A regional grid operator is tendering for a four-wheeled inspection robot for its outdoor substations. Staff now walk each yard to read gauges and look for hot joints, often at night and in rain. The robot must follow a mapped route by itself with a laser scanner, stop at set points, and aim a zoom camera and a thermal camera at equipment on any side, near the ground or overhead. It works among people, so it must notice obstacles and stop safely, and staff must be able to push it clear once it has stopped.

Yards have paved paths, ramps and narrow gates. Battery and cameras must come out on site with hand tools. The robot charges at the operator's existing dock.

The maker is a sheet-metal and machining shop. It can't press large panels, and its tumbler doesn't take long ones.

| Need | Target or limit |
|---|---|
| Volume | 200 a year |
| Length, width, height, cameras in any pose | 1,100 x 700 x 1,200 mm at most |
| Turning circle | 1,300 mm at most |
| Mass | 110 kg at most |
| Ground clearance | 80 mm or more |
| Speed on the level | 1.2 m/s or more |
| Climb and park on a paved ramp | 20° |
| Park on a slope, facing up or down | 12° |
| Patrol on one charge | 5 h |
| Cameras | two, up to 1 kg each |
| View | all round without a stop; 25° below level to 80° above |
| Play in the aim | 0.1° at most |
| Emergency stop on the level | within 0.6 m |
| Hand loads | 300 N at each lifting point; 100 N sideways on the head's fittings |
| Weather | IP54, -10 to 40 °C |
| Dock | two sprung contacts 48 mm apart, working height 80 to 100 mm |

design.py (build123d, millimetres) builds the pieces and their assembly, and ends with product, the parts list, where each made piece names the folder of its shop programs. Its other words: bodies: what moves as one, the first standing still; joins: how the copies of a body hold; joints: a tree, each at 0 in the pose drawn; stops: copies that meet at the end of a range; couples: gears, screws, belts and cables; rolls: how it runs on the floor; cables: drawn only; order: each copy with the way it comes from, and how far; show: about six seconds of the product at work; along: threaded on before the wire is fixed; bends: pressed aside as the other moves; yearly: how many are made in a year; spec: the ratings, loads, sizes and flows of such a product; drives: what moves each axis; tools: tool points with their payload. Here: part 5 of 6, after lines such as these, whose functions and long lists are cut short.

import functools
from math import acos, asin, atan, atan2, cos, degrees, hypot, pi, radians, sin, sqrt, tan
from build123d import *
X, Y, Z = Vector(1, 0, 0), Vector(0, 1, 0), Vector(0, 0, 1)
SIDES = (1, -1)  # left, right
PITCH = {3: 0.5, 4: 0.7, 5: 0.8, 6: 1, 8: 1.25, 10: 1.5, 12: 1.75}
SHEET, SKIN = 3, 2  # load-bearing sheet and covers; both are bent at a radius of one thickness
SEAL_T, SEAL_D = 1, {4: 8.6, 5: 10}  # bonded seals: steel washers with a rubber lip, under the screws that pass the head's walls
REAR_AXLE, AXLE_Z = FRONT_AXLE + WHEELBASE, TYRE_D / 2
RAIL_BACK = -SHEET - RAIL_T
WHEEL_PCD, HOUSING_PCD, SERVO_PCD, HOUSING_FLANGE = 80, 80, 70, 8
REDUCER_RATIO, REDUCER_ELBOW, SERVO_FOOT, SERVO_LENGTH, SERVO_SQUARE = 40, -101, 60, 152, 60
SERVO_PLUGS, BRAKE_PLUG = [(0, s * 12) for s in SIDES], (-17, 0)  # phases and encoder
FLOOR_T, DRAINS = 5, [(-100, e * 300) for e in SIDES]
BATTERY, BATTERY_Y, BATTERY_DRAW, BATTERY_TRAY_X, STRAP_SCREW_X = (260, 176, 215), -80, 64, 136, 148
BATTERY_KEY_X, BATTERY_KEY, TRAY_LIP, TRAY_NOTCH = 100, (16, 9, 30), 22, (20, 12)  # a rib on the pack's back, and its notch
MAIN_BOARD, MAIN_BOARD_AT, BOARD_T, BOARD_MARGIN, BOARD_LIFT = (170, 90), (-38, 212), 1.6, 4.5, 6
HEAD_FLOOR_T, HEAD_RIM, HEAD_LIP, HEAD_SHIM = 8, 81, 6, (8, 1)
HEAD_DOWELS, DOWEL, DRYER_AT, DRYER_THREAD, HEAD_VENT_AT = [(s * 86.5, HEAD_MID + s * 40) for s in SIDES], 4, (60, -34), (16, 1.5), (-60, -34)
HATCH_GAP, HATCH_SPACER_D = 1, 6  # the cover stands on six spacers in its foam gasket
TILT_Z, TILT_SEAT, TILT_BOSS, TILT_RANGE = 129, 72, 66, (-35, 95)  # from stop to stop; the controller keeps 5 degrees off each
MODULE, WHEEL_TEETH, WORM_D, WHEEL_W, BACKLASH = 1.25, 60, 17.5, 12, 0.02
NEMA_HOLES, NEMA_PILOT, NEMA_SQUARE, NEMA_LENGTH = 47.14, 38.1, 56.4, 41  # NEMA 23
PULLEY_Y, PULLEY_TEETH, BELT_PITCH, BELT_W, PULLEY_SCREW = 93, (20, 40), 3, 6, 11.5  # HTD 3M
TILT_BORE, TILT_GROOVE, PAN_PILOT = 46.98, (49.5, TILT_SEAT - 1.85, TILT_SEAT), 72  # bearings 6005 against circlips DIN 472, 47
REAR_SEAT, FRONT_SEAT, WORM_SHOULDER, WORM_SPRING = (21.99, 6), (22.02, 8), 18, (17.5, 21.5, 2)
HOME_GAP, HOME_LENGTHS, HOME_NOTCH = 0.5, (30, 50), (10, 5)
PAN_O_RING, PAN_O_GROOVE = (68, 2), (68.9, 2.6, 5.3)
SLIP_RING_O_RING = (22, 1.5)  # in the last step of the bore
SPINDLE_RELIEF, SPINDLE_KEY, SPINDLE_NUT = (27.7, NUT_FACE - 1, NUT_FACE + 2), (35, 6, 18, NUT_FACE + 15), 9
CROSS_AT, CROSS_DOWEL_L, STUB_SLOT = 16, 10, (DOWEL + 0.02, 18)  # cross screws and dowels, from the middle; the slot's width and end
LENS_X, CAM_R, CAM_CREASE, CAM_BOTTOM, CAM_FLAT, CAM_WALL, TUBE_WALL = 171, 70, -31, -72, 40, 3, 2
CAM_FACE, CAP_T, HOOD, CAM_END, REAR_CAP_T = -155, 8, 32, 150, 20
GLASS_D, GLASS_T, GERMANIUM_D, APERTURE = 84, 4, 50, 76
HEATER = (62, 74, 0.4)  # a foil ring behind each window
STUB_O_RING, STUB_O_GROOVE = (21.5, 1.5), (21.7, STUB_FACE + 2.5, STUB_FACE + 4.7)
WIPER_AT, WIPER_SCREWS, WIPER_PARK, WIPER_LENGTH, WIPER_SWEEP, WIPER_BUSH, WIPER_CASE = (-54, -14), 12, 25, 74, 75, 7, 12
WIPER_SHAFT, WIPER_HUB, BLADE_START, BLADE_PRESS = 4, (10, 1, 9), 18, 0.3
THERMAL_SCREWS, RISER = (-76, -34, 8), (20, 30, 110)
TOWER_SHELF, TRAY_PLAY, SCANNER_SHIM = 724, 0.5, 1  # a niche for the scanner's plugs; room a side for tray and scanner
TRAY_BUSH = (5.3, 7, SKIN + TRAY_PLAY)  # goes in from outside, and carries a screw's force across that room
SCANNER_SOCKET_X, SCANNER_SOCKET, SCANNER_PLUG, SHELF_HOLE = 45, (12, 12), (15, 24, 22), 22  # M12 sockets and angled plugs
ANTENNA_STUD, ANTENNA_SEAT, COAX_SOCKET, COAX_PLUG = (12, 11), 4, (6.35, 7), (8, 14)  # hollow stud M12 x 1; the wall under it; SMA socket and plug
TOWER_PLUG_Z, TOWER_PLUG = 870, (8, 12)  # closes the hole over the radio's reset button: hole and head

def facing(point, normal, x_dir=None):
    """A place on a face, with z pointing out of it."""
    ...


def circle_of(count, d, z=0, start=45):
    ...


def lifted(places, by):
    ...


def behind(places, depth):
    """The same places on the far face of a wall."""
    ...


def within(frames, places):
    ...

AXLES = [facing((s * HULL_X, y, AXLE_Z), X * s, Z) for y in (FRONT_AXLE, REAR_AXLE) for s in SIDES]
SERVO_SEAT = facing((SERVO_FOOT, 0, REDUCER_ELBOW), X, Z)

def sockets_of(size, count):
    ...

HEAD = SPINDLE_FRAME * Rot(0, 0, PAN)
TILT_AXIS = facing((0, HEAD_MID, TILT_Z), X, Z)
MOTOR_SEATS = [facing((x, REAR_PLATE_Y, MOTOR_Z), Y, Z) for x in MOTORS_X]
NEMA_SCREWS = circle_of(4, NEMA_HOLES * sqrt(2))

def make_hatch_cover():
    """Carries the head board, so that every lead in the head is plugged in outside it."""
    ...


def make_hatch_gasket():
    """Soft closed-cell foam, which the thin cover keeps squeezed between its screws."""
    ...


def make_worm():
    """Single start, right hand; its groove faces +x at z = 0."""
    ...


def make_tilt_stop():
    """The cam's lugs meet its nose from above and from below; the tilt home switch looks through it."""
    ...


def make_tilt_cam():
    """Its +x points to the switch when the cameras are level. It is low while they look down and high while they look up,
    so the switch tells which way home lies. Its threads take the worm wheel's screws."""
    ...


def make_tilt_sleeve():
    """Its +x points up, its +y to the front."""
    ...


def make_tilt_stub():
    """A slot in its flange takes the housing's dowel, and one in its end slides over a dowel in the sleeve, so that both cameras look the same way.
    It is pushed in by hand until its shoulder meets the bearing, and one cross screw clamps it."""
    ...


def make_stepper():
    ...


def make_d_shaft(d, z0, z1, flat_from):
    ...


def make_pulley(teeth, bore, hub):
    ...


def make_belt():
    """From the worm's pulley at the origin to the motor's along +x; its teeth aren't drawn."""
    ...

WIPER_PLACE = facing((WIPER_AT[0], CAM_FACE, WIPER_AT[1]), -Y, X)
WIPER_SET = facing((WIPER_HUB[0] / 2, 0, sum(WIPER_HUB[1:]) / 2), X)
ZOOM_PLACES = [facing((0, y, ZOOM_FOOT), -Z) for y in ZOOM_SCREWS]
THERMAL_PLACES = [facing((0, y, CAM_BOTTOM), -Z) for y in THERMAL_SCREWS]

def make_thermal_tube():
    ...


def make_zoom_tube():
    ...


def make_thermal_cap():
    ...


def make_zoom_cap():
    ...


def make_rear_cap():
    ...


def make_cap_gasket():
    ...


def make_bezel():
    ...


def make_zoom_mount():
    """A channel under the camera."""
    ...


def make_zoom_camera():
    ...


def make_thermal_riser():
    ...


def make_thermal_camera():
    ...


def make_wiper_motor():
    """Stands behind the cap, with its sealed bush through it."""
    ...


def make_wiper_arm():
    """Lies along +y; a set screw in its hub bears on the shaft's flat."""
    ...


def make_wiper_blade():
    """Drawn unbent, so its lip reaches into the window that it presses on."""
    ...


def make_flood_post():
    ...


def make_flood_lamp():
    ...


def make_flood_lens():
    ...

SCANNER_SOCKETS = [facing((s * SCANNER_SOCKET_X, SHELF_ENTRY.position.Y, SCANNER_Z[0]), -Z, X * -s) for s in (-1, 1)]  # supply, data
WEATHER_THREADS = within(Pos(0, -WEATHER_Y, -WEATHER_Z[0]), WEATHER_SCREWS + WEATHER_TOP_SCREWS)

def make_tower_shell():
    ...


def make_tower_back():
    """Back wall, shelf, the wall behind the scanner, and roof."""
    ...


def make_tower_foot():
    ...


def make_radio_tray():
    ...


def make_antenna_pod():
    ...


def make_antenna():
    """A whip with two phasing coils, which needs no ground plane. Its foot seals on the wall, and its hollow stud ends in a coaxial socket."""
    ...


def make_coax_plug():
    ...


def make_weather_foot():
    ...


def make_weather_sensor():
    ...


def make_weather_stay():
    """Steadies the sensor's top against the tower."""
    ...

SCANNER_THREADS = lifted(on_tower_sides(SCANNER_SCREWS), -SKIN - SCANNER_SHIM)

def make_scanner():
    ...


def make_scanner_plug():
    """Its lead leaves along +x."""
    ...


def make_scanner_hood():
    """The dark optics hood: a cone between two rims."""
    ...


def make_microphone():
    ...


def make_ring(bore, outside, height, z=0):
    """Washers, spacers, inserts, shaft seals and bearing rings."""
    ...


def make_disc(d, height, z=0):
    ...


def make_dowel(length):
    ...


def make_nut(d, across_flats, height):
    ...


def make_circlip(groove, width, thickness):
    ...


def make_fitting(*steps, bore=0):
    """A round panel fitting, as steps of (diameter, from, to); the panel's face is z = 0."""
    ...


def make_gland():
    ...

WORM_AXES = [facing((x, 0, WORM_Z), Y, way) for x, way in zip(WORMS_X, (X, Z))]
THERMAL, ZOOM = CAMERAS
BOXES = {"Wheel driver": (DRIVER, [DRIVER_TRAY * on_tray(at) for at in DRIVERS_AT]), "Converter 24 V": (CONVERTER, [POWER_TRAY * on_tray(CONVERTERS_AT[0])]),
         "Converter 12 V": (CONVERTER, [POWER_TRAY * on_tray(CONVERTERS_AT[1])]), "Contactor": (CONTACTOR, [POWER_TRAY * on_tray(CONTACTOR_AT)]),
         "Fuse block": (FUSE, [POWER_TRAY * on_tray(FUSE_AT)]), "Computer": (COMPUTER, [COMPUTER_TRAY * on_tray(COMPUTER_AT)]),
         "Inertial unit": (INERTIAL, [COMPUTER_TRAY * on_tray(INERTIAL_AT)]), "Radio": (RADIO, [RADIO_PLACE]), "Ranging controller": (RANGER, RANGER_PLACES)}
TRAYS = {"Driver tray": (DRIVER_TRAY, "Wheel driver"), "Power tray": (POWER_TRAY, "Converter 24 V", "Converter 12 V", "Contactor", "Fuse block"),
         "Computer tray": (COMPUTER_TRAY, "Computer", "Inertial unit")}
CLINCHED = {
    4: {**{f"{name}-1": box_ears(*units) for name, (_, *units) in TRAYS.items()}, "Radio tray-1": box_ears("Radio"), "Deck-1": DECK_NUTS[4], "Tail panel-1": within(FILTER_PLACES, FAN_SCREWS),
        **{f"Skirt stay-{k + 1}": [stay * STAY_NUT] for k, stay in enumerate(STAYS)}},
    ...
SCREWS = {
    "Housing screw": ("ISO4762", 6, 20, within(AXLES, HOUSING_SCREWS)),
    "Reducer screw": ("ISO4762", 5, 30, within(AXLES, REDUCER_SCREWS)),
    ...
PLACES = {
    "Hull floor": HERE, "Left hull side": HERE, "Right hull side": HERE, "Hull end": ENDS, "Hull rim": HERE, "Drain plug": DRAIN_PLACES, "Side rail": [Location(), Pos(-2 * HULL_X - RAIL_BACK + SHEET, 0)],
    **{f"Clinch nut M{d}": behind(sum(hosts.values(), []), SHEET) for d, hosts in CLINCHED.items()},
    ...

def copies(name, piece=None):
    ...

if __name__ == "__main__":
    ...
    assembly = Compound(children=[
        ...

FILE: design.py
        *copies("Dryer", make_fitting((14, -50, -HEAD_FLOOR_T), (DRYER_THREAD[0], -HEAD_FLOOR_T, 0), (22, 0, 5))),  # Dryer
        *copies("Gear plate seal", make_ring(4.1, SEAL_D[4], SEAL_T)),  # Gear plate seal
        *copies("Pan housing seal", make_ring(4.1, SEAL_D[4], SEAL_T)),  # Pan housing seal
        *copies("Thermal seal", make_ring(5.1, SEAL_D[5], SEAL_T)),  # Thermal seal
        *copies("Hatch cover", make_hatch_cover()),  # Hatch cover
        *copies("Hatch gasket", make_hatch_gasket()),  # Hatch gasket
        *copies("Hatch spacer", make_ring(4.1, HATCH_SPACER_D, HATCH_GAP)),  # Hatch spacer
        *copies("Worm", make_worm()),  # Worm
        *copies("Worm spring", make_ring(*WORM_SPRING)),  # Worm spring
        *copies("Worm bearing inner ring", make_ring(10, 13.8, 6)),  # Worm bearing inner ring
        *copies("Worm bearing outer ring", make_ring(13.8, 22, 6)),  # Worm bearing outer ring
        *copies("Stepper", make_stepper()),  # Stepper
        *copies("Stepper shaft", make_d_shaft(6.35, 4.1 - NEMA_LENGTH, 26, 10)),  # Stepper shaft
        *copies("Motor pulley", make_pulley(PULLEY_TEETH[0], 6.35, 16)),  # Motor pulley
        *copies("Worm pulley", make_pulley(PULLEY_TEETH[1], 10, 22)),  # Worm pulley
        *copies("Belt", make_belt()),  # Belt
        *copies("Pan home switch", make_disc(5, HOME_LENGTHS[0], -HOME_LENGTHS[0])),  # Pan home switch
        *copies("Tilt home switch", make_disc(5, HOME_LENGTHS[1], -HOME_LENGTHS[1])),  # Tilt home switch
        *copies("Switch nut", make_nut(5, 8, 2.5)),  # Switch nut
        *copies("Tilt cam", make_tilt_cam()),  # Tilt cam
        *copies("Tilt stop", make_tilt_stop()),  # Tilt stop
        *copies("Tilt sleeve", make_tilt_sleeve()),  # Tilt sleeve
        *copies("Tilt stub", make_tilt_stub()),  # Tilt stub
        *copies("Cross dowel", make_dowel(CROSS_DOWEL_L)),  # Cross dowel
        *copies("Stub dowel", make_dowel(12)),  # Stub dowel
        *copies("Tilt circlip", make_circlip(TILT_GROOVE[0], 4.4, 1.75)),  # Tilt circlip
        *copies("Tilt seal", make_ring(30, 47, 7)),  # Tilt seal
        *copies("Tilt bearing inner ring", make_ring(25, 32, 12)),  # Tilt bearing inner ring
        *copies("Tilt bearing outer ring", make_ring(32, 47, 12)),  # Tilt bearing outer ring
        *copies("Thermal tube", make_thermal_tube()),  # Thermal tube
        *copies("Thermal cap", make_thermal_cap()),  # Thermal cap
        *copies("Thermal camera", make_thermal_camera()),  # Thermal camera
        *copies("Thermal riser", make_thermal_riser()),  # Thermal riser
        *copies("Zoom tube", make_zoom_tube()),  # Zoom tube
        *copies("Zoom cap", make_zoom_cap()),  # Zoom cap
        *copies("Zoom camera", make_zoom_camera()),  # Zoom camera
        *copies("Zoom mount", make_zoom_mount()),  # Zoom mount
        *copies("Flood post", make_flood_post()),  # Flood post
        *copies("Flood lamp", make_flood_lamp()),  # Flood lamp
        *copies("Rear cap", make_rear_cap()),  # Rear cap
        *copies("Cap gasket", make_cap_gasket()),  # Cap gasket
        *copies("Bezel", make_bezel()),  # Bezel
        *copies("Germanium window", make_disc(GERMANIUM_D, 2)),  # Germanium window
        *copies("Glass window", make_disc(GLASS_D, GLASS_T)),  # Glass window
        *copies("Window heater", make_ring(*HEATER)),  # Window heater
        *copies("Flood lens", make_flood_lens()),  # Flood lens
        *copies("Lamp gland", make_gland()),  # Lamp gland
        *copies("Wiper motor", make_wiper_motor()),  # Wiper motor
        *copies("Wiper shaft", make_d_shaft(WIPER_SHAFT, -CAP_T - 11.9, WIPER_HUB[2], WIPER_HUB[1])),  # Wiper shaft
        *copies("Wiper arm", make_wiper_arm()),  # Wiper arm
        *copies("Wiper blade", make_wiper_blade()),  # Wiper blade
        *copies("Tower shell", make_tower_shell()),  # Tower shell
        *copies("Tower back", make_tower_back()),  # Tower back
        *copies("Radio tray", make_radio_tray()),  # Radio tray
        *copies("Tower plug", make_fitting((TOWER_PLUG[0] + 1.5, -SKIN - 2, -SKIN), (TOWER_PLUG[0], -SKIN, 0), (TOWER_PLUG[1], 0, 1.5))),  # Tower plug
        *copies("Scanner", make_scanner()),  # Scanner
        *copies("Scanner hood", make_scanner_hood()),  # Scanner hood
        *copies("Tray bush", make_ring(*TRAY_BUSH)),  # Tray bush
        *copies("Scanner shim", make_ring(6.1, 12, SCANNER_SHIM)),  # Scanner shim
        *copies("Scanner plug", make_scanner_plug()),  # Scanner plug
        *copies("Weather foot", make_weather_foot()),  # Weather foot
        *copies("Tower foot", make_tower_foot()),  # Tower foot
        *copies("Antenna pod", make_antenna_pod()),  # Antenna pod
        *copies("Antenna", make_antenna()),  # Antenna
        *copies("Antenna nut", make_nut(ANTENNA_STUD[0], 18, 6)),  # Antenna nut
        *copies("Coax plug", make_coax_plug()),  # Coax plug
        *copies("Weather sensor", make_weather_sensor()),  # Weather sensor
        *copies("Weather stay", make_weather_stay()),  # Weather stay
        *copies("Microphone", make_microphone()),  # Microphone
        *copies("Housing screw"),  # Housing screw
        *copies("Reducer screw"),  # Reducer screw
        *copies("Motor screw"),  # Motor screw
        *copies("Wheel bolt"),  # Wheel bolt
        *copies("Carrier screw"),  # Carrier screw
        *copies("Tray screw"),  # Tray screw
        *copies("Strap screw"),  # Strap screw
        *copies("Driver screw"),  # Driver screw
        *copies("Power screw"),  # Power screw
        *copies("Computer screw"),  # Computer screw
        *copies("Radio screw"),  # Radio screw
        *copies("Panel screw"),  # Panel screw
        *copies("Main board screw"),  # Main board screw
        *copies("Head board screw"),  # Head board screw
        *copies("Shoe screw"),  # Shoe screw
        *copies("Contact screw"),  # Contact screw
        *copies("Deck screw"),  # Deck screw
        *copies("Post screw"),  # Post screw
        *copies("Web screw"),  # Web screw
        *copies("Plate screw"),  # Plate screw
        *copies("Bracket screw"),  # Bracket screw
        *copies("Ranging screw"),  # Ranging screw
        *copies("Fan screw"),  # Fan screw
        *copies("Filter screw"),  # Filter screw
        *copies("Stay screw"),  # Stay screw
        *copies("Skirt screw"),  # Skirt screw
        *copies("Handle screw"),  # Handle screw
        *copies("Radio box screw"),  # Radio box screw
        *copies("Radio lid screw"),  # Radio lid screw
        *copies("Pillar screw"),  # Pillar screw
        *copies("Pillar top screw"),  # Pillar top screw
        *copies("Front shell screw"),  # Front shell screw
        *copies("Rear shell screw"),  # Rear shell screw
        *copies("Base bolt"),  # Base bolt
        *copies("Slip ring screw"),  # Slip ring screw
        *copies("Fork screw"),  # Fork screw
        *copies("Gear screw"),  # Gear screw
        *copies("Cam screw"),  # Cam screw
        *copies("Stop screw"),  # Stop screw
        *copies("Hatch screw"),  # Hatch screw
        *copies("Pan housing screw"),  # Pan housing screw
        *copies("Gear plate screw"),  # Gear plate screw
        *copies("Cheek screw"),  # Cheek screw
        *copies("Head floor screw"),  # Head floor screw
        *copies("Stepper screw"),  # Stepper screw
        *copies("Pulley screw"),  # Pulley screw
        *copies("Cross screw"),  # Cross screw
        *copies("Stub screw"),  # Stub screw
        *copies("Front cap screw"),  # Front cap screw
        *copies("Rear cap screw"),  # Rear cap screw
        *copies("Thermal screw"),  # Thermal screw
        *copies("Mount screw"),  # Mount screw
        *copies("Zoom screw"),  # Zoom screw
        *copies("Wiper screw"),  # Wiper screw
        *copies("Wiper set screw"),  # Wiper set screw
        *copies("Flood lamp screw"),  # Flood lamp screw
        *copies("Foot bolt"),  # Foot bolt
        *copies("Tower screw"),  # Tower screw
        *copies("Scanner screw"),  # Scanner screw
        *copies("Pod screw"),  # Pod screw
        *copies("Weather foot screw"),  # Weather foot screw
        *copies("Weather screw"),  # Weather screw
        *copies("Weather top screw"),  # Weather top screw
        *copies("Weather stay screw"),  # Weather stay screw
    ])

# ======================================================================== The product
BLACK, BLUE, WHITE = "#17181b paint", "#5585c8 paint", "#eef1e8 paint"
ALU, SHEET_ALU, STEEL, STAINLESS = "aluminium 6061-T6", "aluminium 5052-H32", "alloy steel 42CrMo4", "stainless steel 303"


def made(material, finish, *names):
    return {name: {"folder": name.lower().replace(" ", "_"), "material": material, "finish": finish} for name in names}


def bought(what, finish, grams, material="steel", **more):
    return {"bought": what, "finish": finish, "grams": grams, "material": material, **more}


def threads(places, d, depth, pitch=None, male=False):
    return [{"male": male, "d": d, "pitch": pitch or PITCH[d], "from": list(place.position), "to": list((place * Pos(0, 0, -depth)).position)} for place in places]


def stud(d, pitch, length, z=0):
    return threads([Pos(0, 0, z)], d, length, pitch, True)


def nut_thread(d, pitch, height):
    return threads([Pos(0, 0, height)], d, height, pitch)


def every(*names):
    return [f"{name}-{k + 1}" for name in names for k in range(len(PLACES[name]))]


def share(k, of, *names):
    """The k-th of so many equal shares of these pieces' copies."""
    return [copy for name in names for copy in every(name)[k * len(PLACES[name]) // of:(k + 1) * len(PLACES[name]) // of]]


def place_of(copy):
    name, _, number = copy.rpartition("-")
    return PLACES[name][int(number) - 1]


def way(place, direction=Z):
    return list((place * Pos(direction)).position - place.position)


def put(what, side=None, travel=None):
    what = [what] if isinstance(what, str) else what
    return {"put": what, **({"from": list(side), "travel": travel} if side else {})}


def fit(what, travel=None, direction=Z):
    """Steps that bring copies in along their own axes, those of one direction together."""
    steps = {}
    for copy in [what] if isinstance(what, str) else what:
        side = tuple(round(v, 6) for v in way(place_of(copy), direction))
        steps.setdefault((side, travel or SCREWS[copy.rpartition("-")[0]][2] + 6), []).append(copy)
    return [put(together, side, far) for (side, far), together in steps.items()]


def nuts_in(host):
    """The clinch nuts that this copy holds."""
    owners = {d: [owner for owner, places in hosts.items() for _ in places] for d, hosts in CLINCHED.items()}
    return [nut for d in owners for nut, owner in zip(every(f"Clinch nut M{d}"), owners[d]) if owner == host]


def with_nuts(host):
    return [put(host), *fit(nuts_in(host), 8)]


def from_inside(what, back):
    """Steps that lower copies into the open hull and bring them to its wall from behind."""
    return [{"put": [copy], "path": [list(Vector(way(place_of(copy))) * back), list(Vector(-place_of(copy).position.X, -place_of(copy).position.Y, 0).normalized() * 45), [0, 0, 300]]} for copy in what]


def group(name, *steps):
    return {"group": name, "steps": [step for item in steps for step in (item if isinstance(item, list) else [item])]}


def joined(how, *pairs):
    """Each copy of the first piece with its share of the second's."""
    return [[copy, every(host)[k * len(PLACES[host]) // len(PLACES[name])], how] for name, host in pairs for k, copy in enumerate(every(name))]


def hinge(name, on, moves, place, direction=Z, **more):
    return {"name": name, "type": "hinge", "on": on, "moves": moves, "at": list(place.position), "axis": way(place, direction), **more}


REDUCER = "right-angle planetary reducer, frame 60, 40:1, 40 N m, 64 N m peak, keyed hollow output 16"
FRONT_SERVO, SERVO = (f"servo motor 36 V 400 W 3000 rpm 1.27 N m, frame 60, with encoder and spring-applied brake 24 V of {torque} N m" for torque in ("0.5 to 0.65", "1 to 1.25"))
STEPPER = "stepper motor NEMA 23, 41 long, 0.55 N m, 2 A, flange tapped M4, flatted shaft 6.35 x 26"
WHEEL, BLADE = "barrow wheel: ribbed tyre 4.00-6 with inner tube and valve, on a bolted two-piece steel rim", "sprung wiper arm with 56 mm rubber blade"
SLIP_RING, SCANNER = "sealed capsule slip ring 22 mm, 18 ways of 2 A, rated for Ethernet, with a drive tab on its rotor", "laser scanner 24 V 22 W, 190 degrees, 80 m"
WIPER, FLOOD = "sealed wiper gear motor 24 V 2 W 0.3 N m, swings 75 degrees and parks itself", "LED flood lamp 12 V 6 W"
PIECES = {
    **made(SHEET_ALU, BLACK, "Hull floor", "Left hull side", "Right hull side", "Hull end", "Hull rim", "Nose panel", "Tail panel", "Deck", "Coaming", "Deck web", "Rear bumper", "Rear carrier",
           "Rear splice", "Sonar bracket", "Tower shell", "Tower back", "Weather stay"),
    **made("mild steel S235", BLACK, "Front bumper", "Front carrier", "Front splice"),
    **made(SHEET_ALU, BLUE, "Front skirt", "Rear skirt", "Lid"), **made(SHEET_ALU, WHITE, "Hatch cover"), **made("mild steel S235", "zinc steel", "Side rail", "Tilt cam"),
    **made(SHEET_ALU, "aluminium", "Driver tray", "Power tray", "Computer tray", "Battery tray", "Battery strap", "Skirt stay", "Radio tray", "Zoom mount", "Gear cheek"),
    **made(ALU, "aluminium", "Post", "Front plate", "Rear plate", "Front pillar", "Rear pillar", "Pedestal plate", "Tower foot", "Thermal riser",
           "Front gear plate", "Rear gear plate", "Tilt sleeve", "Tilt stop", "Pan spacer"),
    **made(ALU, "#202226 anodised aluminium", "Axle housing", "Pan housing", "Bezel"),
    **made(ALU, WHITE, "Flood post", "Head floor", "Thermal cap", "Zoom cap", "Rear cap"),
    **made("aluminium 6063-T6", WHITE, "Thermal tube", "Zoom tube"),
    **made("aluminium A356", WHITE, "Head body", "Pan base"),
    **made(STEEL, "steel", "Axle", "Axle spacer", "Worm"), **made("steel C45", "yellow zinc steel", "Hub"),
    **made(STAINLESS, "stainless steel", "Spindle", "Neck", "Spindle spacer", "Tilt stub"), **made("phosphor bronze", "bronze", "Worm wheel"),
    **made("ASA", "#eef1e8 plastic", "Front shell", "Rear shell"), **made("PA12", "black plastic", "Antenna pod", "Radio box", "Radio box lid", "Weather foot"),
    **made("foam", "black foam", "Hatch gasket"),
    **made("rubber EPDM", "black rubber", "Cap gasket", "Shoe gasket", "Lid pad"), **made("foam", "black foam", "Head gasket", "Deck gasket", "Panel gasket", "Lid gasket", "Strap pad"),
    **made("acetal (POM)", "black plastic", "Charging shoe"), **made("copper", "nickel", "Charging contact"), **made("FR4", "green", "Main board", "Head board"),
    **made(SHEET_ALU, "aluminium", "Slip ring fork"),
    **{name: {"bought": f"{standard} {'' if standard == 'TAPPING' else 'M'}{d}x{length}", "finish": "blackened steel" if name in ("Panel screw", "Fan screw", "Filter screw", "Skirt screw") else "stainless steel"}
       for name, (standard, d, length, _) in SCREWS.items()},
    **{f"Clinch nut M{d}": {"bought": f"CLINCH M{d}"} for d in CLINCHED},
    **{f"{name} O-ring": {"bought": f"ORING {bore}x{cord}", "material": "rubber NBR"} for name, (bore, cord) in (("Pan", PAN_O_RING), ("Stub", STUB_O_RING), ("Slip ring", SLIP_RING_O_RING))},
    **dict.fromkeys(("Panel spacer", "Deck spacer"), bought("aluminium spacer 5.3 x 10 x 2", "aluminium", 0.3, "aluminium")),
    **{name: {"bought": standard} for standard, names in {
        "INSERT M4x10": ("Shell insert",),
        "BEARING 6204": ("Axle bearing inner ring", "Axle bearing outer ring"), "BEARING 6005": ("Tilt bearing inner ring", "Tilt bearing outer ring"),
        "BEARING 6900": ("Worm bearing inner ring", "Worm bearing outer ring"), "ISO4035 M12x1": ("Bumper sonar nut", "Antenna nut"), "GLAND M12": ("Hull gland", "Lamp gland"),
        "ISO4035 M5x0.5": ("Switch nut",), "ISO4032 M4": ("Fan nut",), "DIN137 M5": ("Contact washer",), "STANDOFF M3x8": ("Head board standoff",),
        "ISO2338 4x16": ("Head dowel",), "ISO2338 4x10": ("Cross dowel",), "ISO2338 4x12": ("Stub dowel",)}.items() for name in names},
    "Hub washer": bought("thick washer DIN 7349 M12, 30 x 6", "yellow zinc steel", 27), "Hub nut": {"bought": "DIN1587 M12", "finish": "yellow zinc steel"},
    "Hub lock washer": bought("pair of wedge-lock washers M12, 13 x 19.5 x 2", "yellow zinc steel", 3),
    "Pan bearing inner ring": bought("ball bearing 6007-2RS", "steel", 55), "Pan bearing outer ring": bought("ball bearing 6007-2RS", "steel", 100),
    **dict.fromkeys(("Axle circlip", "Tilt circlip"), bought("circlip DIN 472 47 x 1.75", "blackened steel", 7, "spring steel", flexible=True)),
    "Worm spring": bought("nested wave spring 17.5 x 21.5, 3.5 free, 250 N at 2", "stainless steel", 1.2, "stainless spring steel 301"),
    "Hatch spacer": bought("stainless spacer ring 4 x 6 x 1", "stainless steel", 0.1, "stainless steel 304"),
    "Head shim": bought("shim ring DIN 988 4 x 8 x 1, picked from 0.9 to 1.1", "stainless steel", 0.3, "stainless steel 304"),
    "Scanner shim": bought("shim ring DIN 988 6 x 12 x 1", "stainless steel", 0.7, "stainless steel 304"), "Tray bush": bought("stainless spacer 5.3 x 7 x 2.5", "stainless steel", 0.3, "stainless steel 304"),
    "Scanner plug": bought("angled plug M12, sealed", "black plastic", 12, "plastic", threads=nut_thread(SCANNER_SOCKET[0], 1, SCANNER_SOCKET[1])),
    "Contact sleeve": bought("nickel-plated brass spacer 5.3 x 8 x 20", "nickel", 5, "brass"),
    "Dryer": bought("screw-in desiccant cartridge M16 x 1.5 with sealing ring and indicator", "aluminium", 18, "aluminium", threads=stud(*DRYER_THREAD, HEAD_FLOOR_T)),
    **dict.fromkeys(("Gear plate seal", "Pan housing seal"), bought("self-centring bonded seal M4, 8.6 x 1, stainless with NBR lip", "stainless steel", 0.3, "stainless steel 304")),
    "Thermal seal": bought("self-centring bonded seal M5, 10 x 1, stainless with NBR lip", "stainless steel", 0.4, "stainless steel 304"),
    "Heat pad": bought("soft self-adhesive thermal gap pad 18 x 18 x 6.5, 3 W/m K", "grey rubber", 5, "silicone rubber"),
    "Window heater": bought("self-adhesive anti-fog foil ring heater 12 V 3 W, self-limiting at 50 C", "black plastic", 1, "plastic"),
    "Pan circlip": bought("circlip DIN 472 62 x 2", "blackened steel", 12, "spring steel", flexible=True),
    "Axle seal": bought("shaft seal 32 x 47 x 7 NBR", "black rubber", 12, "rubber NBR"), "Pan seal": bought("shaft seal 42 x 55 x 7 NBR", "black rubber", 13, "rubber NBR"),
    "Tilt seal": bought("shaft seal 30 x 47 x 7 NBR", "black rubber", 13, "rubber NBR"),
    "Reducer key": bought("parallel key DIN 6885 A 5 x 5 x 25", "steel", 5), "Hub key": bought("parallel key DIN 6885 A 6 x 6 x 25", "steel", 7),
    "Spindle key": bought("parallel key DIN 6885 A 6 x 6 x 18", "steel", 5), "Spindle nut": bought("self-locking shaft nut KMK 6, M30 x 1.5", "steel", 45, threads=nut_thread(30, 1.5, SPINDLE_NUT)),
    "Rim": bought(WHEEL, "white paint", 800), "Tyre": bought(WHEEL, "black rubber", 1250, "rubber NR"),
    "Reducer": bought(REDUCER, "aluminium", 1000, threads=threads(circle_of(4, SERVO_PCD, RAIL_BACK) + within(SERVO_SEAT, circle_of(4, SERVO_PCD)), 5, 12)),
    "Reducer output": bought(REDUCER, "steel", 280), "Reducer input": bought(REDUCER, "steel", 90),
    "Front wheel motor": bought(FRONT_SERVO, "black paint", 1350), "Front wheel rotor": bought(FRONT_SERVO, "steel", 350),
    "Wheel motor": bought(SERVO, "black paint", 1350), "Wheel rotor": bought(SERVO, "steel", 350),
    "Stepper": bought(STEPPER, "black paint", 455, threads=threads(NEMA_SCREWS, 4, 8)), "Stepper shaft": bought(STEPPER, "steel", 15),
    "Motor pulley": bought("toothed pulley HTD 3M, 20 teeth, bore 6.35", "aluminium", 8, "aluminium", threads=threads([facing((8, 0, PULLEY_SCREW), X)], 4, 4.8)),
    "Worm pulley": bought("toothed pulley HTD 3M, 40 teeth, bore 10", "aluminium", 28, "aluminium", threads=threads([facing((11, 0, PULLEY_SCREW), X)], 4, 6)),
    "Belt": bought("toothed belt HTD 177-3M-6", "black rubber", 3, "rubber CR"),
    "Slip ring": bought(SLIP_RING, "black plastic", 45, "plastic"), "Slip ring rotor": bought(SLIP_RING, "black plastic", 10, "plastic"),
    **{f"{name} home switch": bought(f"inductive switch M5 x 0.5, {length} long, range 1.5, 24 V", "stainless steel", grams, threads=stud(5, 0.5, length - 3, -3))
       for name, length, grams in zip(("Pan", "Tilt"), HOME_LENGTHS, (4, 7))},
    "Front safety edge": bought("self-adhesive safety edge switch, 12 x 9, normally closed", "black rubber", 90, "rubber EPDM"),
    "Rear safety edge": bought("self-adhesive safety edge switch, 22 x 18, normally closed", "black rubber", 180, "rubber EPDM"),
    "Bumper sonar": bought("sealed wide-beam ultrasonic transducer M12 x 1, 120 x 60 degrees, with screened lead", "white plastic", 10, "plastic", threads=stud(12, 1, 20)),
    "Stop button": bought("emergency stop button 22 mm, two break contacts of 10 A", "red plastic", 60, "plastic", threads=stud(22, 1, 14)),
    "Push button": bought("sealed push button 16 mm, two poles of 2 A", "stainless steel", 18, threads=stud(16, 1, 14)),
    "Release switch": bought("sealed key switch 16 mm with spring return, two poles of 2 A", "stainless steel", 22, threads=stud(16, 1, 14)),
    "Isolator": bought("sealed battery isolator 48 V 100 A, M30, with a knob that takes a padlock", "black plastic", 110, "plastic", threads=stud(30, 1.5, 14)),
    "Battery plug": bought("keyed, latching, touch-proof battery plug, 2 poles of 75 A and 5 signal pins", "black plastic", 55, "plastic"),
    "Charging socket": bought("charging socket 2 poles 10 A with cap, M30", "black plastic", 50, "plastic", threads=stud(30, 1.5, 14)),
    "Stop button nut": bought("panel nut M22 x 1", "black plastic", 3, "plastic", threads=nut_thread(22, 1, 5)),
    "Gland nut": bought("gland lock nut M12 x 1.5", "black plastic", 0.5, "plastic", threads=nut_thread(12, 1.5, 4)),
    "Push button nut": bought("panel nut M16 x 1", "steel", 3, threads=nut_thread(16, 1, 3)),
    **dict.fromkeys(("Socket nut", "Isolator nut"), bought("panel nut M30 x 1.5", "steel", 14, threads=nut_thread(30, 1.5, 5))),
    "Vent plug": bought("membrane vent plug M12 x 1", "stainless steel", 12, threads=stud(12, 1, 10)),
    "Drain plug": bought("one-way drain plug M12 x 1", "stainless steel", 10, threads=stud(12, 1, FLOOR_T)),
    "Battery": bought("LiFePO4 battery pack 36 V 50 Ah 60 A with 80 A fuse, protection board that locks charging under 5 C, 100 W heater fed by the charger only, thermistors, CAN and wake input", "#3a4a5c plastic", 17000, "plastic"),
    "Wheel driver": bought("servo driver 20 to 60 V, 15 A, 30 A peak, CAN, with a quick-stop input, and an inhibit input and a torque limit for each direction", "black paint", 280, "aluminium"),
    "Converter 24 V": bought("isolated DC converter 36 V to 24 V 150 W", "aluminium", 320, "aluminium"),
    "Converter 12 V": bought("isolated DC converter 36 V to 12 V 100 W", "aluminium", 300, "aluminium"),
    "Contactor": bought("DC contactor 100 A with precharge stage and mirror contact, coil 24 V 3 W", "black plastic", 190, "plastic"),
    "Fuse block": bought("fuse block 58 V with two banks and a minus bus: 50 A, 10 A, 2 x 15 A with a blocking diode each; 4 x 15 A", "black plastic", 200, "plastic"),
    "Computer": bought("fanless industrial computer 12 V 25 W with CAN and Ethernet switch", "dark grey paint", 1100, "aluminium"),
    "Inertial unit": bought("inertial measuring unit 5 V 0.5 W", "orange paint", 60, "aluminium"),
    "Radio": bought("outdoor wireless bridge and remote-control receiver 12 V 8 W", "grey paint", 300, "aluminium"),
    "Main board spacer": bought("nylon spacer 3.2 x 6 x 6", "white plastic", 0.2, "PA6"),
    "Shelf cable entry": bought("split membrane grommet for a 22 mm hole", "black rubber", 3, "rubber EPDM"),
    **dict.fromkeys(("Nose cable entry", "Tail cable entry"), bought("split membrane grommet for a 36 mm hole", "black rubber", 8, "rubber EPDM")),
    "Fan": bought("splash-proof fan 60 x 25, 24 V 2 W", "black plastic", 55, "plastic"), "Air filter": bought("louvred filter cassette for a 60 mm fan, IP54", "black plastic", 30, "plastic"),
    "Carrier grommet": bought("rubber grommet for a 14 mm hole in 3 mm sheet", "black rubber", 1, "rubber EPDM"),
    "Tower plug": bought("blanking grommet for an 8 mm hole in 2 mm sheet", "white rubber", 0.5, "silicone"),
    "Cover grommet": bought("rubber grommet for a 14 mm hole in 2 mm sheet", "black rubber", 1, "rubber EPDM"),
    "Sonar": bought("sealed ultrasonic transducer M18 x 1, with screened lead", "black plastic", 15, "plastic", threads=stud(18, 1, 16)),
    "Ultrasonic sensor": bought("sealed flush ultrasonic transducer M18 x 1, with screened lead", "#c9ced2 plastic", 12, "plastic", threads=stud(18, 1, 20)),
    "Ranging controller": bought("potted ultrasonic ranging controller for 12 transducers, 0.2 to 2.5 m, 24 V 2 W, RS485", "black plastic", 120, "plastic"),
    "Sensor nut": bought("panel nut M18 x 1", "black plastic", 1.2, "plastic", threads=nut_thread(18, 1, 4)),
    "Handle": bought("bow handle, 96 mm centres, front fixing", "chrome", 90, "zinc"),
    "Knob": bought("star knob 40 mm with M6 x 15 stud", "black plastic", 18, "plastic", threads=stud(6, 1, 15)),
    "Thermal camera": bought("thermal camera core 640 x 480, motor focus, 12 V 4 W", "black paint", 600, "aluminium", threads=threads(lifted(THERMAL_PLACES, -TUBE_WALL - RISER[1]), 5, 10)),
    "Zoom camera": bought("zoom camera module 1080p 30x, 12 V 5 W", "black paint", 300, "aluminium", threads=threads(ZOOM_PLACES, 3, 8)),
    "Germanium window": bought("germanium window 50 x 2, coated", "#9aa6bd paint", 21, "glass"), "Glass window": bought("coated glass window 84 x 4", "#27323a glass", 55, "glass"),
    "Wiper motor": bought(WIPER, "steel", 55), "Wiper shaft": bought(WIPER, "steel", 3),
    "Wiper arm": bought(BLADE, "stainless steel", 8, threads=threads([WIPER_SET], 3, 3)), "Wiper blade": bought(BLADE, "black rubber", 0.5, "rubber EPDM"),
    "Flood lamp": bought(FLOOD, "white paint", 290, "aluminium"), "Flood lens": bought(FLOOD, "#5c6c86 glass", 10, "glass"),
    "Scanner": bought(SCANNER, "#d9d9d2 paint", 3400, "aluminium", threads=threads(SCANNER_THREADS, 6, 12) + threads(behind(SCANNER_SOCKETS, 0), *SCANNER_SOCKET, 1, True)),
    "Scanner hood": bought(SCANNER, "black plastic", 300, "plastic"),
    "Antenna": bought("ground-independent bulkhead whip antenna 50 ohm, stud M12 x 1 with sealing ring and SMA socket", "stainless steel", 35,
                      threads=stud(ANTENNA_STUD[0], 1, ANTENNA_STUD[1]) + stud(COAX_SOCKET[0], 0.7, COAX_SOCKET[1], -ANTENNA_STUD[1])),
    "Coax plug": bought("SMA plug, crimped to its coaxial lead", "brass", 3, "brass", threads=nut_thread(COAX_SOCKET[0], 0.7, COAX_SOCKET[1])),
    "Weather sensor": bought("weather sensor for wind, temperature and humidity, 12 V 1 W", "black plastic", 280, "plastic", threads=threads(WEATHER_THREADS, 4, 9)),
    "Microphone": bought("outdoor dome microphone 12 V", "white plastic", 45, "plastic"),
}

WHEELS = ("front left", "front right", "rear left", "rear right")
SERVOS = [share(k, 2, *names) for names in (("Front wheel motor", "Front wheel rotor"), ("Wheel motor", "Wheel rotor")) for k in range(2)]
AXES = ("pan", "tilt")
TURNING = ("Axle", "Hub", "Axle spacer", "Axle bearing inner ring", "Reducer key", "Hub key", "Hub washer", "Hub lock washer", "Hub nut", "Rim", "Tyre", "Wheel bolt", "Reducer output")
BODIES = {
    "chassis": every("Hull floor"),
    **{f"{name} wheel": share(k, 4, *TURNING) for k, name in enumerate(WHEELS)},
    **{f"{name} rotor": SERVOS[k][1:] + share(k, 4, "Reducer input") for k, name in enumerate(WHEELS)},
    "head": every("Head body", "Head floor", "Head gasket", "Head floor screw", "Pan housing", "Pan housing screw", "Pan bearing outer ring", "Pan spacer", "Pan circlip", "Pan seal",
                  "Slip ring rotor", "Front gear plate", "Rear gear plate", "Gear plate screw", "Worm bearing outer ring", "Stepper", "Stepper screw", "Belt", "Head board",
                  "Pan home switch", "Tilt home switch", "Tilt seal", "Tilt bearing outer ring", "Head board standoff", "Head board screw", "Gear cheek", "Cheek screw", "Pan O-ring",
                  "Head shim", "Head dowel", "Dryer", "Hatch cover", "Hatch gasket", "Hatch spacer", "Hatch screw", "Worm spring", "Switch nut", "Tilt stop", "Stop screw", "Tilt circlip",
                  "Gear plate seal", "Pan housing seal", "Heat pad", "Slip ring fork", "Fork screw") + share(1, 2, "Vent plug"),
    **{f"{name} worm": share(k, 2, "Worm", "Worm bearing inner ring", "Worm pulley") + [f"Pulley screw-{k + 3}"] for k, name in enumerate(AXES)},
    **{f"{name} rotor": share(k, 2, "Stepper shaft", "Motor pulley") + [f"Pulley screw-{k + 1}"] for k, name in enumerate(AXES)},
    "cameras": every("Tilt sleeve", "Tilt stub", "Tilt bearing inner ring", "Cross screw", "Stub screw", "Thermal tube", "Thermal cap", "Thermal camera", "Thermal riser", "Thermal screw",
                     "Zoom tube", "Zoom cap", "Zoom camera", "Zoom mount", "Mount screw", "Zoom screw", "Rear cap", "Cap gasket", "Front cap screw", "Rear cap screw", "Bezel",
                     "Germanium window", "Glass window", "Flood post", "Flood lamp", "Flood lens", "Flood lamp screw", "Lamp gland", "Wiper motor", "Wiper screw", "Stub O-ring",
                     "Tilt cam", "Cam screw", "Cross dowel", "Stub dowel", "Window heater", "Thermal seal") + share(1, 2, "Worm wheel"),
    "wiper": every("Wiper shaft", "Wiper arm", "Wiper blade", "Wiper set screw"),
}
# Machine screws are set in a medium thread locker, which also seals the threads that go through a wall; in the head, each screw whose plain hole
# opens inside has a bonded seal. The axle housings' flanges, the bumpers' carriers and the wiper's bush are bedded in sealant. Neither is listed as a join
JOINS = [
    # TIG seams
    *[[wall, plate, "weld"] for plate in every("Hull floor", "Hull rim") for wall in every("Left hull side", "Right hull side", "Hull end")],
    *[[end, side, "weld"] for end in every("Hull end") for side in every("Left hull side", "Right hull side")],
    *joined("weld", ("Front carrier", "Front bumper"), ("Rear carrier", "Rear bumper"), ("Front splice", "Front bumper"), ("Rear splice", "Rear bumper"),
            ("Coaming", "Deck"), ("Deck web", "Deck"), ("Tower back", "Tower shell")), [*every("Coaming"), "weld"],
    # Clinch nuts lock in the sheet, which flows into their groove; the knurled inserts are melted in. Both stand as pressed
    *[[nut, host, "press"] for host in {**CLINCHED[4], **CLINCHED[5], **CLINCHED[6]} for nut in nuts_in(host)],
    *joined("press", ("Shell insert", "Front shell"), ("Head board standoff", "Hatch cover")),
    # Dowels, m6 in reamed holes
    *joined("press", ("Head dowel", "Head body"), ("Cross dowel", "Tilt sleeve")), *[[pin, tube, "press"] for pin, tube in zip(every("Stub dowel"), every("Thermal tube", "Zoom tube"))],
    # Bearings and shaft seals
    *[[ring, "Rear gear plate-1", "press"] for ring in every("Worm bearing outer ring")[1::2]],
    *joined("press", ("Axle bearing outer ring", "Axle housing"), ("Axle bearing inner ring", "Axle"), ("Axle seal", "Axle housing"),
            ("Pan bearing outer ring", "Pan housing"), ("Pan bearing inner ring", "Spindle"), ("Pan seal", "Pan housing"), ("Worm bearing inner ring", "Worm"),
            ("Tilt bearing outer ring", "Head body"), ("Tilt seal", "Head body")),
    *joined("glue", ("Front safety edge", "Front bumper"), ("Rear safety edge", "Rear bumper"), ("Strap pad", "Battery strap"), ("Lid pad", "Lid"), ("Lid gasket", "Lid"),
            ("Glass window", "Zoom cap"), ("Bezel", "Thermal cap"), ("Germanium window", "Bezel"), ("Flood lens", "Flood lamp"), ("Heat pad", "Hatch cover")),
    *[[heater, window, "glue"] for heater, window in zip(every("Window heater"), every("Bezel", "Glass window"))],
]
JOINTS = [
    *[hinge(f"{name} wheel", "chassis", f"{name} wheel", Pos(axle.position), X) for name, axle in zip(WHEELS, AXLES)],
    *[hinge(f"{name} rotor", "chassis", f"{name} rotor", axle * SERVO_SEAT) for name, axle in zip(WHEELS, AXLES)],
    hinge("pan", "chassis", "head", HEAD),
    hinge("tilt", "head", "cameras", HEAD * TILT_AXIS, -Z, range=list(TILT_RANGE)),
    *[hinge(f"{name} worm", "head", f"{name} worm", HEAD * axis) for name, axis in zip(AXES, WORM_AXES)],
    *[hinge(f"{name} rotor", "head", f"{name} rotor", HEAD * seat) for name, seat in zip(AXES, MOTOR_SEATS)],
    hinge("wiper", "cameras", "wiper", ZOOM * WIPER_PLACE, -Z, range=[0, WIPER_SWEEP]),
]
COUPLES = [
    *[{"follows": f"{name} rotor", "drive": f"{name} wheel", "ratio": REDUCER_RATIO * SIDES[k % 2], "between": share(k, 4, "Reducer input", "Reducer output"), "unit": True} for k, name in enumerate(WHEELS)],
    *[{"follows": f"{name} worm", "drive": name, "ratio": sign * WHEEL_TEETH, "between": share(k, 2, "Worm", "Worm wheel")} for k, (name, sign) in enumerate(zip(AXES, (-1, 1)))],
    *[{"follows": f"{name} rotor", "drive": f"{name} worm", "between": share(k, 2, "Motor pulley", "Worm pulley"), "belt": f"Belt-{k + 1}"} for k, name in enumerate(AXES)],
]
# Wheels: 1.27 N m x 40 x 0.9 gives 46 N m at 75 rpm, or 1.3 m/s; the reducer is rated at 40, and the drivers are limited to 50.
# Slopes: with the pack forward and a steel front bumper, the 99.8 kg lie 381 high, 159 behind the front axle and 211 ahead of the rear one: the robot
# tips at 29 degrees backward and 22.6 forward. The inertial unit sets the limits. Up to 5 degrees: 1.3 m/s ahead, 0.1 astern and at the corners in turns on the spot, ramps of 2 m/s2. Up to 15,
# either way round: 0.6 ahead, 0.1 astern and at the corners, 0.7 m/s2. Up to 25: nose uphill only, 0.1 up and 0.05 back down, 0.2 m/s2, and over 20 on paved ramps only.
# On 25 degrees the front wheels keep 81 N and may stand on a step of 39. The climb takes 35 N m a rear wheel and the nose lifts at 42, so over
# 15 degrees the rear drivers are held to 41: the robot stalls before it rears. The front drivers never brake with more than 26 N m.
# Brakes, for parking and for a loss of power: each sum takes the worse end, the least torque without the reducer's friction to hold, the most with
# it (84%) to tip. The front pair gives 235 to 364 N; the rear wheels lift at 407 N on the level and 393 N down 15 degrees, and stop braking as they
# unload, so no speed pitches it over. With the rear wheels' 100 N of grip it holds 335 N there, against 254. The rear pair gives 470 to 700 N, and
# 25 degrees ask 414. Backing down them, the hardest grab after 40 ms of free rolling lifts the nose 2 degrees of the 4 that it has.
# Head: at 1.25 A rms a stepper gives 0.34 N m, and through belt and greased worm (120 : 1, 40%) 16 N m from rest. The lead angle of 4 degrees
# locks the worms. The throated flanks follow the worm within 0.02 across the rim; if one tooth alone bears on half its width, the bronze
# sees 330 MPa at 8 N m and 120 from the cameras' imbalance. Each mesh is set to 0.04 of backlash, or 0.06 degrees, and can be set again: pan by
# sliding the gear frame, tilt by the shims under the body. The wave springs hold the worms against 9 N m without end float.
DRIVES = [
    *[{"joint": f"{name} wheel", "by": SERVOS[k], "rated": 40, "peak": 50, "speed": 450, "brake": True} for k, name in enumerate(WHEELS)],
    {"joint": "pan", "by": share(0, 2, "Stepper", "Stepper shaft"), "rated": 6, "peak": 16, "speed": 60},
    {"joint": "tilt", "by": share(1, 2, "Stepper", "Stepper shaft"), "rated": 8, "peak": 16, "speed": 30},
    {"joint": "wiper", "by": every("Wiper motor", "Wiper shaft"), "rated": 0.3, "peak": 0.5, "speed": 90},
]

THRUST = round(sum(drive["rated"] for drive in DRIVES[:len(WHEELS)]) / (AXLE_Z / 1000), -1)  # N; what the wheels push a bumper against an obstacle with

UP, DOWN, AHEAD, ASTERN = Z, -Z, -Y, Y
HEAD_AHEAD, HEAD_ASTERN, HEAD_LEFT = (Vector(way(HEAD, direction)) for direction in (-Y, Y, X))


def bearing(name, k, side, travel):
    return put([f"{name} bearing inner ring-{k}", f"{name} bearing outer ring-{k}"], side, travel)


def axle_steps(k):
    out, (axle, housing, spacer, clip, seal) = Vector(way(AXLES[k])), share(k, 4, "Axle", "Axle housing", "Axle spacer", "Axle circlip", "Axle seal")
    return [
        group(f"axle unit {k + 1}", put(housing), bearing("Axle", 2 * k + 1, out, 60), put(axle, -out, 115), put(spacer, out, 95), bearing("Axle", 2 * k + 2, out, 80),
              put(clip, out, 65), put(seal, out, 65), put(share(k, 4, "Reducer key", "Hub key"), UP, 10)),
        put(f"@axle unit {k + 1}", out, 60), *fit(share(k, 4, "Housing screw")),
    ]


def drive_steps(k):
    out = Vector(way(AXLES[k]))
    return [
        group(f"gear motor {k + 1}", put(share(k, 4, "Reducer", "Reducer output", "Reducer input")), put(SERVOS[k], UP, 40), fit(share(k, 4, "Motor screw"))),
        {"put": [f"@gear motor {k + 1}"], "path": [list(out * -42), [0, 0, 320]]}, *fit(share(k, 4, "Reducer screw")),
    ]


def wheel_steps(k):
    out = Vector(way(AXLES[k]))
    return [
        put(share(k, 4, "Hub"), out, 70), *[put(share(k, 4, name), out, 24) for name in ("Hub washer", "Hub lock washer", "Hub nut")],
        put(share(k, 4, "Tyre", "Rim"), out, 100), *fit(share(k, 4, "Wheel bolt")),
    ]


def panel_steps(k, end, kind, side):
    sonars = fit(every("Bumper sonar"), 25) + fit(every("Bumper sonar nut"), 25) + fit(every("Carrier grommet"), 10)
    vents = fit(every("Fan"), 10) + fit(every("Fan screw")) + fit(every("Fan nut"), 12) + fit(every("Air filter"), 10) + fit(every("Filter screw"))
    return [put(share(k, 2, "Panel gasket"), side, 20), put(share(k, 2, "Panel spacer"), side, 20), group(f"{end} carrier", with_nuts(f"{end} carrier-1")),
            group(f"{end} bumper", put(f"{end} bumper-1"), put(every(f"{end} splice"), DOWN, 60), put(f"@{end} carrier", -side, 60), put(f"{end} safety edge-1", side, 20), [] if k else sonars),
            group(f"{kind} panel", with_nuts(f"{kind} panel-1"), fit(share(k, 2, "Hull gland"), 15), fit(share(k, 2, "Gland nut"), 12), vents if k else [],
                  put(f"@{end} bumper", side, 60), fit(share(k, 2, "Carrier screw"))),
            put(f"@{kind} panel", side, 50), *fit(share(k, 2, "Panel screw"))]


def stay_steps(k):
    stays = share(k, 2, "Skirt stay")
    return [step for stay in stays for step in (group(f"{stay} with nut", with_nuts(stay)), put(f"@{stay} with nut", DOWN, 10))] + fit(share(k, 2, "Stay screw"))


def tray_steps(k, name):
    return [group(name, with_nuts(f"{name}-1"), *[fit(every(unit), 20) for unit in TRAYS[name][1:]], fit(every(name.replace("tray", "screw"))),
                  *[fit(every("Main board spacer"), 12) + board_steps("Main board")] * (k == 2)),
            put(f"@{name}", UP, 340), *fit(share(k, 4, "Tray screw"))]


def board_steps(name):
    return fit(every(name), 12) + fit(every(f"{name} screw"))


def camera_steps(k, kind, *inside):
    front, rear = share(k, 2, "Cap gasket")
    stub = group(f"{kind} stub", put(share(k, 2, "Tilt stub")), {"put": share(k, 2, "Stub O-ring"), "in_place": "opened"})
    return group(kind, put(every(f"{kind} tube")), put(share(k, 2, "Stub dowel"), HEAD_LEFT * -SIDES[k], 15), stub, put(f"@{kind} stub", HEAD_LEFT * -SIDES[k], 20), fit(share(k, 2, "Stub screw")), *inside,
                 put(front, HEAD_AHEAD, 10), put(f"@{kind} front", HEAD_AHEAD, 125), fit(share(k, 2, "Front cap screw")),
                 put(rear, HEAD_ASTERN, 10), put(share(k, 2, "Rear cap"), HEAD_ASTERN, 20), fit(share(k, 2, "Rear cap screw")))


def antenna_steps(k):
    return [step for name, travel in (("Antenna", 22), ("Antenna nut", 16), ("Coax plug", 9)) for step in fit(share(k, 3, name), travel)]


# For service, the isolator is locked off and the robot taken from its dock. The lid opens on the battery: unplugged, it is lifted over its tray's lip,
# drawn back and taken out. Its empty bay opens on the wheel drivers and the front gear motors; the rear ones follow once the driver tray is unscrewed
# from below and laid in the bay. The nose panel opens on fuses, contactor and converters, the tail panel on computer and main board. Both filters
# come off from outside, and the fan stays on its own screws. The head's hatch brings out the head board and opens on the two cross screws: with its
# screw out and its plugs pulled, a camera housing slides off by hand. Six screws under the head let the body lift off belts and steppers.
ORDER = [
    group("hull", with_nuts("Hull floor-1"), put(every("Left hull side", "Right hull side"), UP, 330),
          *[[group(f"{plate} with nuts", with_nuts(plate)), put(f"@{plate} with nuts", UP, 330)] for plate in every("Hull end", "Hull rim")]), put("@hull"), *fit(every("Drain plug"), 10),
    *[{"put": [rail], "path": [[-30 * s, 0, 0], [0, 0, 330]]} for rail, s in zip(every("Side rail"), SIDES)],
    *[step for k in range(4) for step in axle_steps(k)],
    group("charging shoe", put("Charging shoe-1"), put(every("Charging contact"), DOWN, 15), fit(every("Contact sleeve"), 25), fit(every("Contact washer"), 10), fit(every("Contact screw"))),
    put("Shoe gasket-1", DOWN, 10), put("@charging shoe", DOWN, 20), *fit(every("Shoe screw")),
    *fit(["Vent plug-1", *every("Stop button", "Push button", "Release switch", "Charging socket", "Isolator")], 50),
    *from_inside(every("Push button nut", "Socket nut"), 30), *from_inside(every("Stop button nut", "Isolator nut"), 46),
    group("battery tray", with_nuts("Battery tray-1")), put("@battery tray", UP, 330), *fit(share(3, 4, "Tray screw")),
    *[step for k, name in enumerate(TRAYS) for step in tray_steps(k, name)],
    *[step for k in range(4) for step in drive_steps(k)],
    *panel_steps(0, "Front", "Nose", AHEAD), *panel_steps(1, "Rear", "Tail", ASTERN),
    *[step for k in range(4) for step in wheel_steps(k)],
    put("Deck gasket-1", UP, 20), put(every("Deck spacer"), UP, 20),
    group("deck", with_nuts("Deck-1"), *[put(half, UP, 30) for half in every("Coaming")], put(every("Deck web"), UP, 20), put(every("Nose cable entry", "Tail cable entry"), UP, 12),
          put(every("Post"), UP, 20), fit(every("Post screw")), fit(every("Web screw")),
          *[[group(f"sonars {k + 1}", put(f"Sonar bracket-{k + 1}"), fit(share(k, 2, "Sonar"), 20)), put(f"@sonars {k + 1}", UP, 20)] for k in range(2)],
          fit(every("Bracket screw")), fit(every("Ranging controller"), 20), fit(every("Ranging screw"))),
    put("@deck", UP, 50), *fit(every("Deck screw")),
    group("Thermal front", put("Thermal cap-1"), fit("Bezel-1", 40), fit("Germanium window-1", 40), fit("Window heater-1", 10)),
    camera_steps(0, "Thermal", put("Thermal riser-1", HEAD_ASTERN, 230), put("Thermal camera-1", HEAD_ASTERN, 290), fit(every("Thermal seal"), 10), fit(every("Thermal screw"))),
    group("Zoom front", put("Zoom cap-1"), fit("Glass window-1", 40), fit("Window heater-2", 10), put(every("Wiper motor", "Wiper shaft"), HEAD_ASTERN, 25), fit(every("Wiper screw")),
          fit(every("Wiper arm", "Wiper blade"), 40), fit("Wiper set screw-1"),
          group("zoom module", put("Zoom mount-1"), put("Zoom camera-1", UP, 10), fit(every("Zoom screw"))), put("@zoom module", HEAD_ASTERN, 20), fit(every("Mount screw"))),
    camera_steps(1, "Zoom", fit("Lamp gland-1", 15), put("Flood post-1", UP, 10), put(every("Flood lamp", "Flood lens"), UP, 40), fit(every("Flood lamp screw"))),
    group("tilt wheel", put("Tilt sleeve-1"), fit("Worm wheel-2", 25), fit("Tilt cam-1", 105, -Z), fit(every("Cam screw")), fit(every("Cross dowel"), 15)),
    group("spindle", put("Spindle-1"), fit("Worm wheel-1", 25), fit(every("Gear screw")), put("Slip ring O-ring-1", UP, 10), put(every("Slip ring", "Slip ring rotor"), UP, 50), fit(every("Slip ring screw"))),
    group("front gear plate", put("Front gear plate-1"), put(every("Worm spring"), HEAD_ASTERN, 12), bearing("Worm", 1, HEAD_ASTERN, 12), bearing("Worm", 3, HEAD_ASTERN, 12)),
    # The motors' screws go in loose, and are tightened past the pulleys once each belt is tensioned
    group("gear frame", put("Rear gear plate-1"), bearing("Worm", 2, HEAD_AHEAD, 12), bearing("Worm", 4, HEAD_AHEAD, 12),
          put("Tilt stop-1", HEAD_AHEAD, 10), fit(every("Stop screw")), fit("Tilt home switch-1", 45, -Z), fit("Switch nut-2", 20),
          *[put(share(k, 2, "Stepper", "Stepper shaft"), HEAD_AHEAD, 30) for k in range(2)], fit(every("Stepper screw")), put(every("Worm"), HEAD_AHEAD, 30),
          put("@front gear plate", HEAD_AHEAD, 12), fit(every("Gear cheek"), 15), fit(every("Cheek screw")),
          fit(every("Motor pulley"), 20), fit(every("Pulley screw")[:2]), fit(every("Worm pulley"), 20), fit(every("Pulley screw")[2:]),
          *[{"put": [belt], "in_place": "wound"} for belt in every("Belt")]),  # each endless belt slides on with its two pulleys
    group("pan housing", put("Pan housing-1"), {"put": ["Pan O-ring-1"], "in_place": "opened"}),
    group("head floor", put("Head floor-1"), put("@pan housing", DOWN, 65), fit(every("Pan housing seal"), 10), fit(every("Pan housing screw")), put("Pan seal-1", DOWN, 12),
          bearing("Pan", 1, UP, 60), put("Pan spacer-1", UP, 45), put("Spindle spacer-1", UP, 45), bearing("Pan", 2, UP, 25), put("Pan circlip-1", UP, 12), put("@spindle", UP, 120),
          put("Neck-1", DOWN, 65), fit("Spindle key-1", 10),
          {"put": ["@gear frame"], "path": [list(HEAD_LEFT * -3.4), list(UP * 120)]}, fit(every("Gear plate seal"), 10), fit(every("Gear plate screw")),
          fit("Pan home switch-1", 35, -Z), fit("Switch nut-1", 10), put("Slip ring fork-1", HEAD_AHEAD, 60), fit(every("Fork screw")),
          put("Head gasket-1", UP, 140), put(every("Head shim"), UP, 10), fit("Dryer-1", 55), fit("Vent plug-2", 15)),
    group("hatch", put("Hatch cover-1"), fit(every("Head board standoff"), 12, -Z), fit(every("Heat pad"), 10), board_steps("Head board")),
    # The cross screws go in loose, and are tightened through the hatch once the floor is up and the worm lies in the throat
    group("head", put("Head body-1"), put(every("Head dowel"), DOWN, 12), fit(every("Tilt circlip"), 25), *[[bearing("Tilt", k + 1, HEAD_LEFT * s, 25), put(f"Tilt seal-{k + 1}", HEAD_LEFT * s, 12)] for k, s in enumerate(SIDES)],
          put("@tilt wheel", DOWN, 170), put("@Thermal", HEAD_LEFT, 90), put("@Zoom", -HEAD_LEFT, 90), fit(every("Cross screw")),
          put("@head floor", DOWN, 170), fit(every("Head floor screw")), fit("Hatch gasket-1", 10), fit(every("Hatch spacer"), 10), put("@hatch", HEAD_ASTERN, 30), fit(every("Hatch screw"))),
    group("mast", put("Pedestal plate-1"), put(every("Front pillar", "Rear pillar"), DOWN, 20), fit(every("Pillar top screw")), put("Pan base-1", UP, 20), fit(every("Base bolt")),
          put("@head", UP, 50), put("Spindle nut-1", DOWN, 15), put("Front plate-1", DOWN, 20), fit(every("Pillar screw")), stay_steps(0)),
    put("@mast", UP, 50), *fit(share(0, 2, "Plate screw")),
    group("front shell", put("Front shell-1"), fit(every("Shell insert"), 14), fit(every("Ultrasonic sensor"), 25), fit(every("Sensor nut"), 25)), put("@front shell", AHEAD, 100), *fit(every("Front shell screw")),
    put("Rear shell-1", ASTERN, 100), *fit(every("Rear shell screw")),
    group("tower shell", put("Tower shell-1"), put("Tower back-1", ASTERN, 110)),
    group("radio", with_nuts("Radio tray-1"), fit("Radio-1", 20), fit(every("Radio screw"))),
    group("weather sensor", put("Weather foot-1"), put("Weather sensor-1", UP, 10), fit(every("Weather screw")), put("Weather stay-1", UP, 10), fit(every("Weather top screw"))),
    group("tower", put("@tower shell"), fit(every("Cover grommet")[:-1] + every("Shelf cable entry", "Tower plug"), 10), put("@radio", DOWN, 430), fit(every("Tray bush"), 10), fit(share(1, 2, "Tower screw")),
          put(every("Scanner", "Scanner hood"), ASTERN, 60), fit(every("Scanner shim"), 30, -Y), fit(every("Scanner screw")), {"put": every("Scanner plug"), "path": [[0, 0, -12.5], [0, 40, 0]]},
          *[[group(f"pod {k + 1}", put(pod), antenna_steps(k)), put(f"@pod {k + 1}", X * s, 10)] for k, (pod, s) in enumerate(zip(every("Antenna pod"), SIDES))],
          fit(every("Microphone"), 10), put("@weather sensor", AHEAD, 10), fit(every("Pod screw", "Weather foot screw", "Weather stay screw"))),
    group("rear plate", put("Rear plate-1"), put(every("Tower foot"), UP, 10), fit(every("Foot bolt")), stay_steps(1)),
    put("@rear plate", UP, 50), *fit(share(1, 2, "Plate screw")), put("@tower", UP, 50), *fit(share(0, 2, "Tower screw")),
    put("Front skirt-1", AHEAD, 280),
    put("Rear skirt-1", ASTERN, 280), *fit(every("Skirt screw")), *fit(every("Cover grommet")[-1], 10),
    group("radio box lid", put("Radio box lid-1"), antenna_steps(2)),
    group("radio box", put("Radio box-1"), put("@radio box lid", UP, 30), fit(every("Radio lid screw"))), put("@radio box", X + Z, 40), *fit(every("Radio box screw")),
    *fit(every("Handle"), 15), *fit(every("Handle screw")),
    {"put": ["Battery-1"], "path": [[0, 0, TRAY_LIP], [0, BATTERY_DRAW, 0], [0, 0, 345 - TRAY_LIP], [480, 0, 0]]},
    group("strap", put("Battery strap-1"), put("Strap pad-1", DOWN, 10)), {"put": ["@strap"], "path": [[0, 0, 180], [480, 0, 0]]},
    {"put": every("Strap screw"), "path": [[0, 0, 180], [480, 0, 0]]}, *fit(every("Battery plug"), 20),
    group("lid", put("Lid-1"), fit(every("Lid pad"), 10, -Z), put("Lid gasket-1", DOWN, 60)), {"put": ["@lid"], "path": [[0, 0, 60], [480, 0, 0]]}, *fit(every("Knob"), 20),
]


def cable(d, *legs, finish="black rubber"):
    """Laid straight from corner to corner and bent round each; a leg is a body, its frame, and corners in that frame."""
    corners = [(body, (frame * Pos(point)).position) for body, frame, *points in legs for point in points]
    ways = [(b - a).normalized() for (_, a), (_, b) in zip(corners, corners[1:])]
    through = [(*corners[0], ways[0])]
    for (body, corner), before, after in zip(corners[1:], ways, ways[1:]):
        lead = 3.3 * d * tan(radians(before.get_angle(after)) / 2)
        through += [(body, corner - before * lead, before), (body, corner + after * lead, after)] if lead > 0.1 else [(body, corner, before)]
    through.append((*corners[-1], ways[-1]))
    return {"d": d, "finish": finish, "through": [[body, list(point), list(direction)] for body, point, direction in through]}


def fixed(d, *points, **more):
    return cable(d, ("chassis", Location(), *points), **more)


def socket(name, k, count, copy=0):
    size, places = BOXES[name]
    return (places[copy] * Pos(sockets_of(size, count)[k], size[1] / 2 + 4, size[2] / 2)).position


def driver(copy, k):
    """Sockets from the middle of the hull outward: supply, bus with enable and inhibits, encoder, motor."""
    return socket("Wheel driver", 3 - k if copy % 2 else k, 4, copy)


def at(point, x=None, y=None, z=None):
    return Vector(*(old if new is None else new for old, new in zip(point, (x, y, z))))


def arch(a, b, z):
    return [a, at(a, z=z), at(b, z=z), b]


def via_lane(a, b, x, z):
    """Up or down to z, across to the lane at x beside the battery, and along it."""
    return [a, at(a, z=z), at(a, x, z=z), at(b, x, z=z), at(b, z=z), b]


def back_of(place, depth):
    return (place * Pos(0, 0, -depth)).position


def on_board(seat, x, y):
    return (seat * Pos(x, y, BOARD_LIFT + BOARD_T + 3)).position


def wheel_cables(k):
    motor_top = lambda spot: (AXLES[k] * SERVO_SEAT * Pos(*spot, SERVO_LENGTH + 8)).position
    s, plugs = SIDES[k % 2], sorted(map(motor_top, SERVO_PLUGS), key=lambda p: abs(p.Y))
    if k >= 2:
        return [fixed(6, *arch(driver(k, 3), plugs[0], 412), finish="orange rubber"), fixed(4, *arch(driver(k, 2), plugs[1], 420)), fixed(3, *arch(MAIN_PLUGS["brakes"], motor_top(BRAKE_PLUG), 402))]
    return [fixed(d, start, at(start, z=z), at(start, s * x, z=z), at(plug, s * x, z=z), at(plug, s * x, z=412), at(plug, z=412), plug, finish=finish)
            for d, start, plug, x, z, finish in ((6, driver(k, 3), plugs[0], 164, 243, "orange rubber"), (4, driver(k, 2), plugs[1], 152, 253, "black rubber"))
            ] + [fixed(3, *via_lane(MAIN_PLUGS["brakes"], motor_top(BRAKE_PLUG), s * 146, 402))]
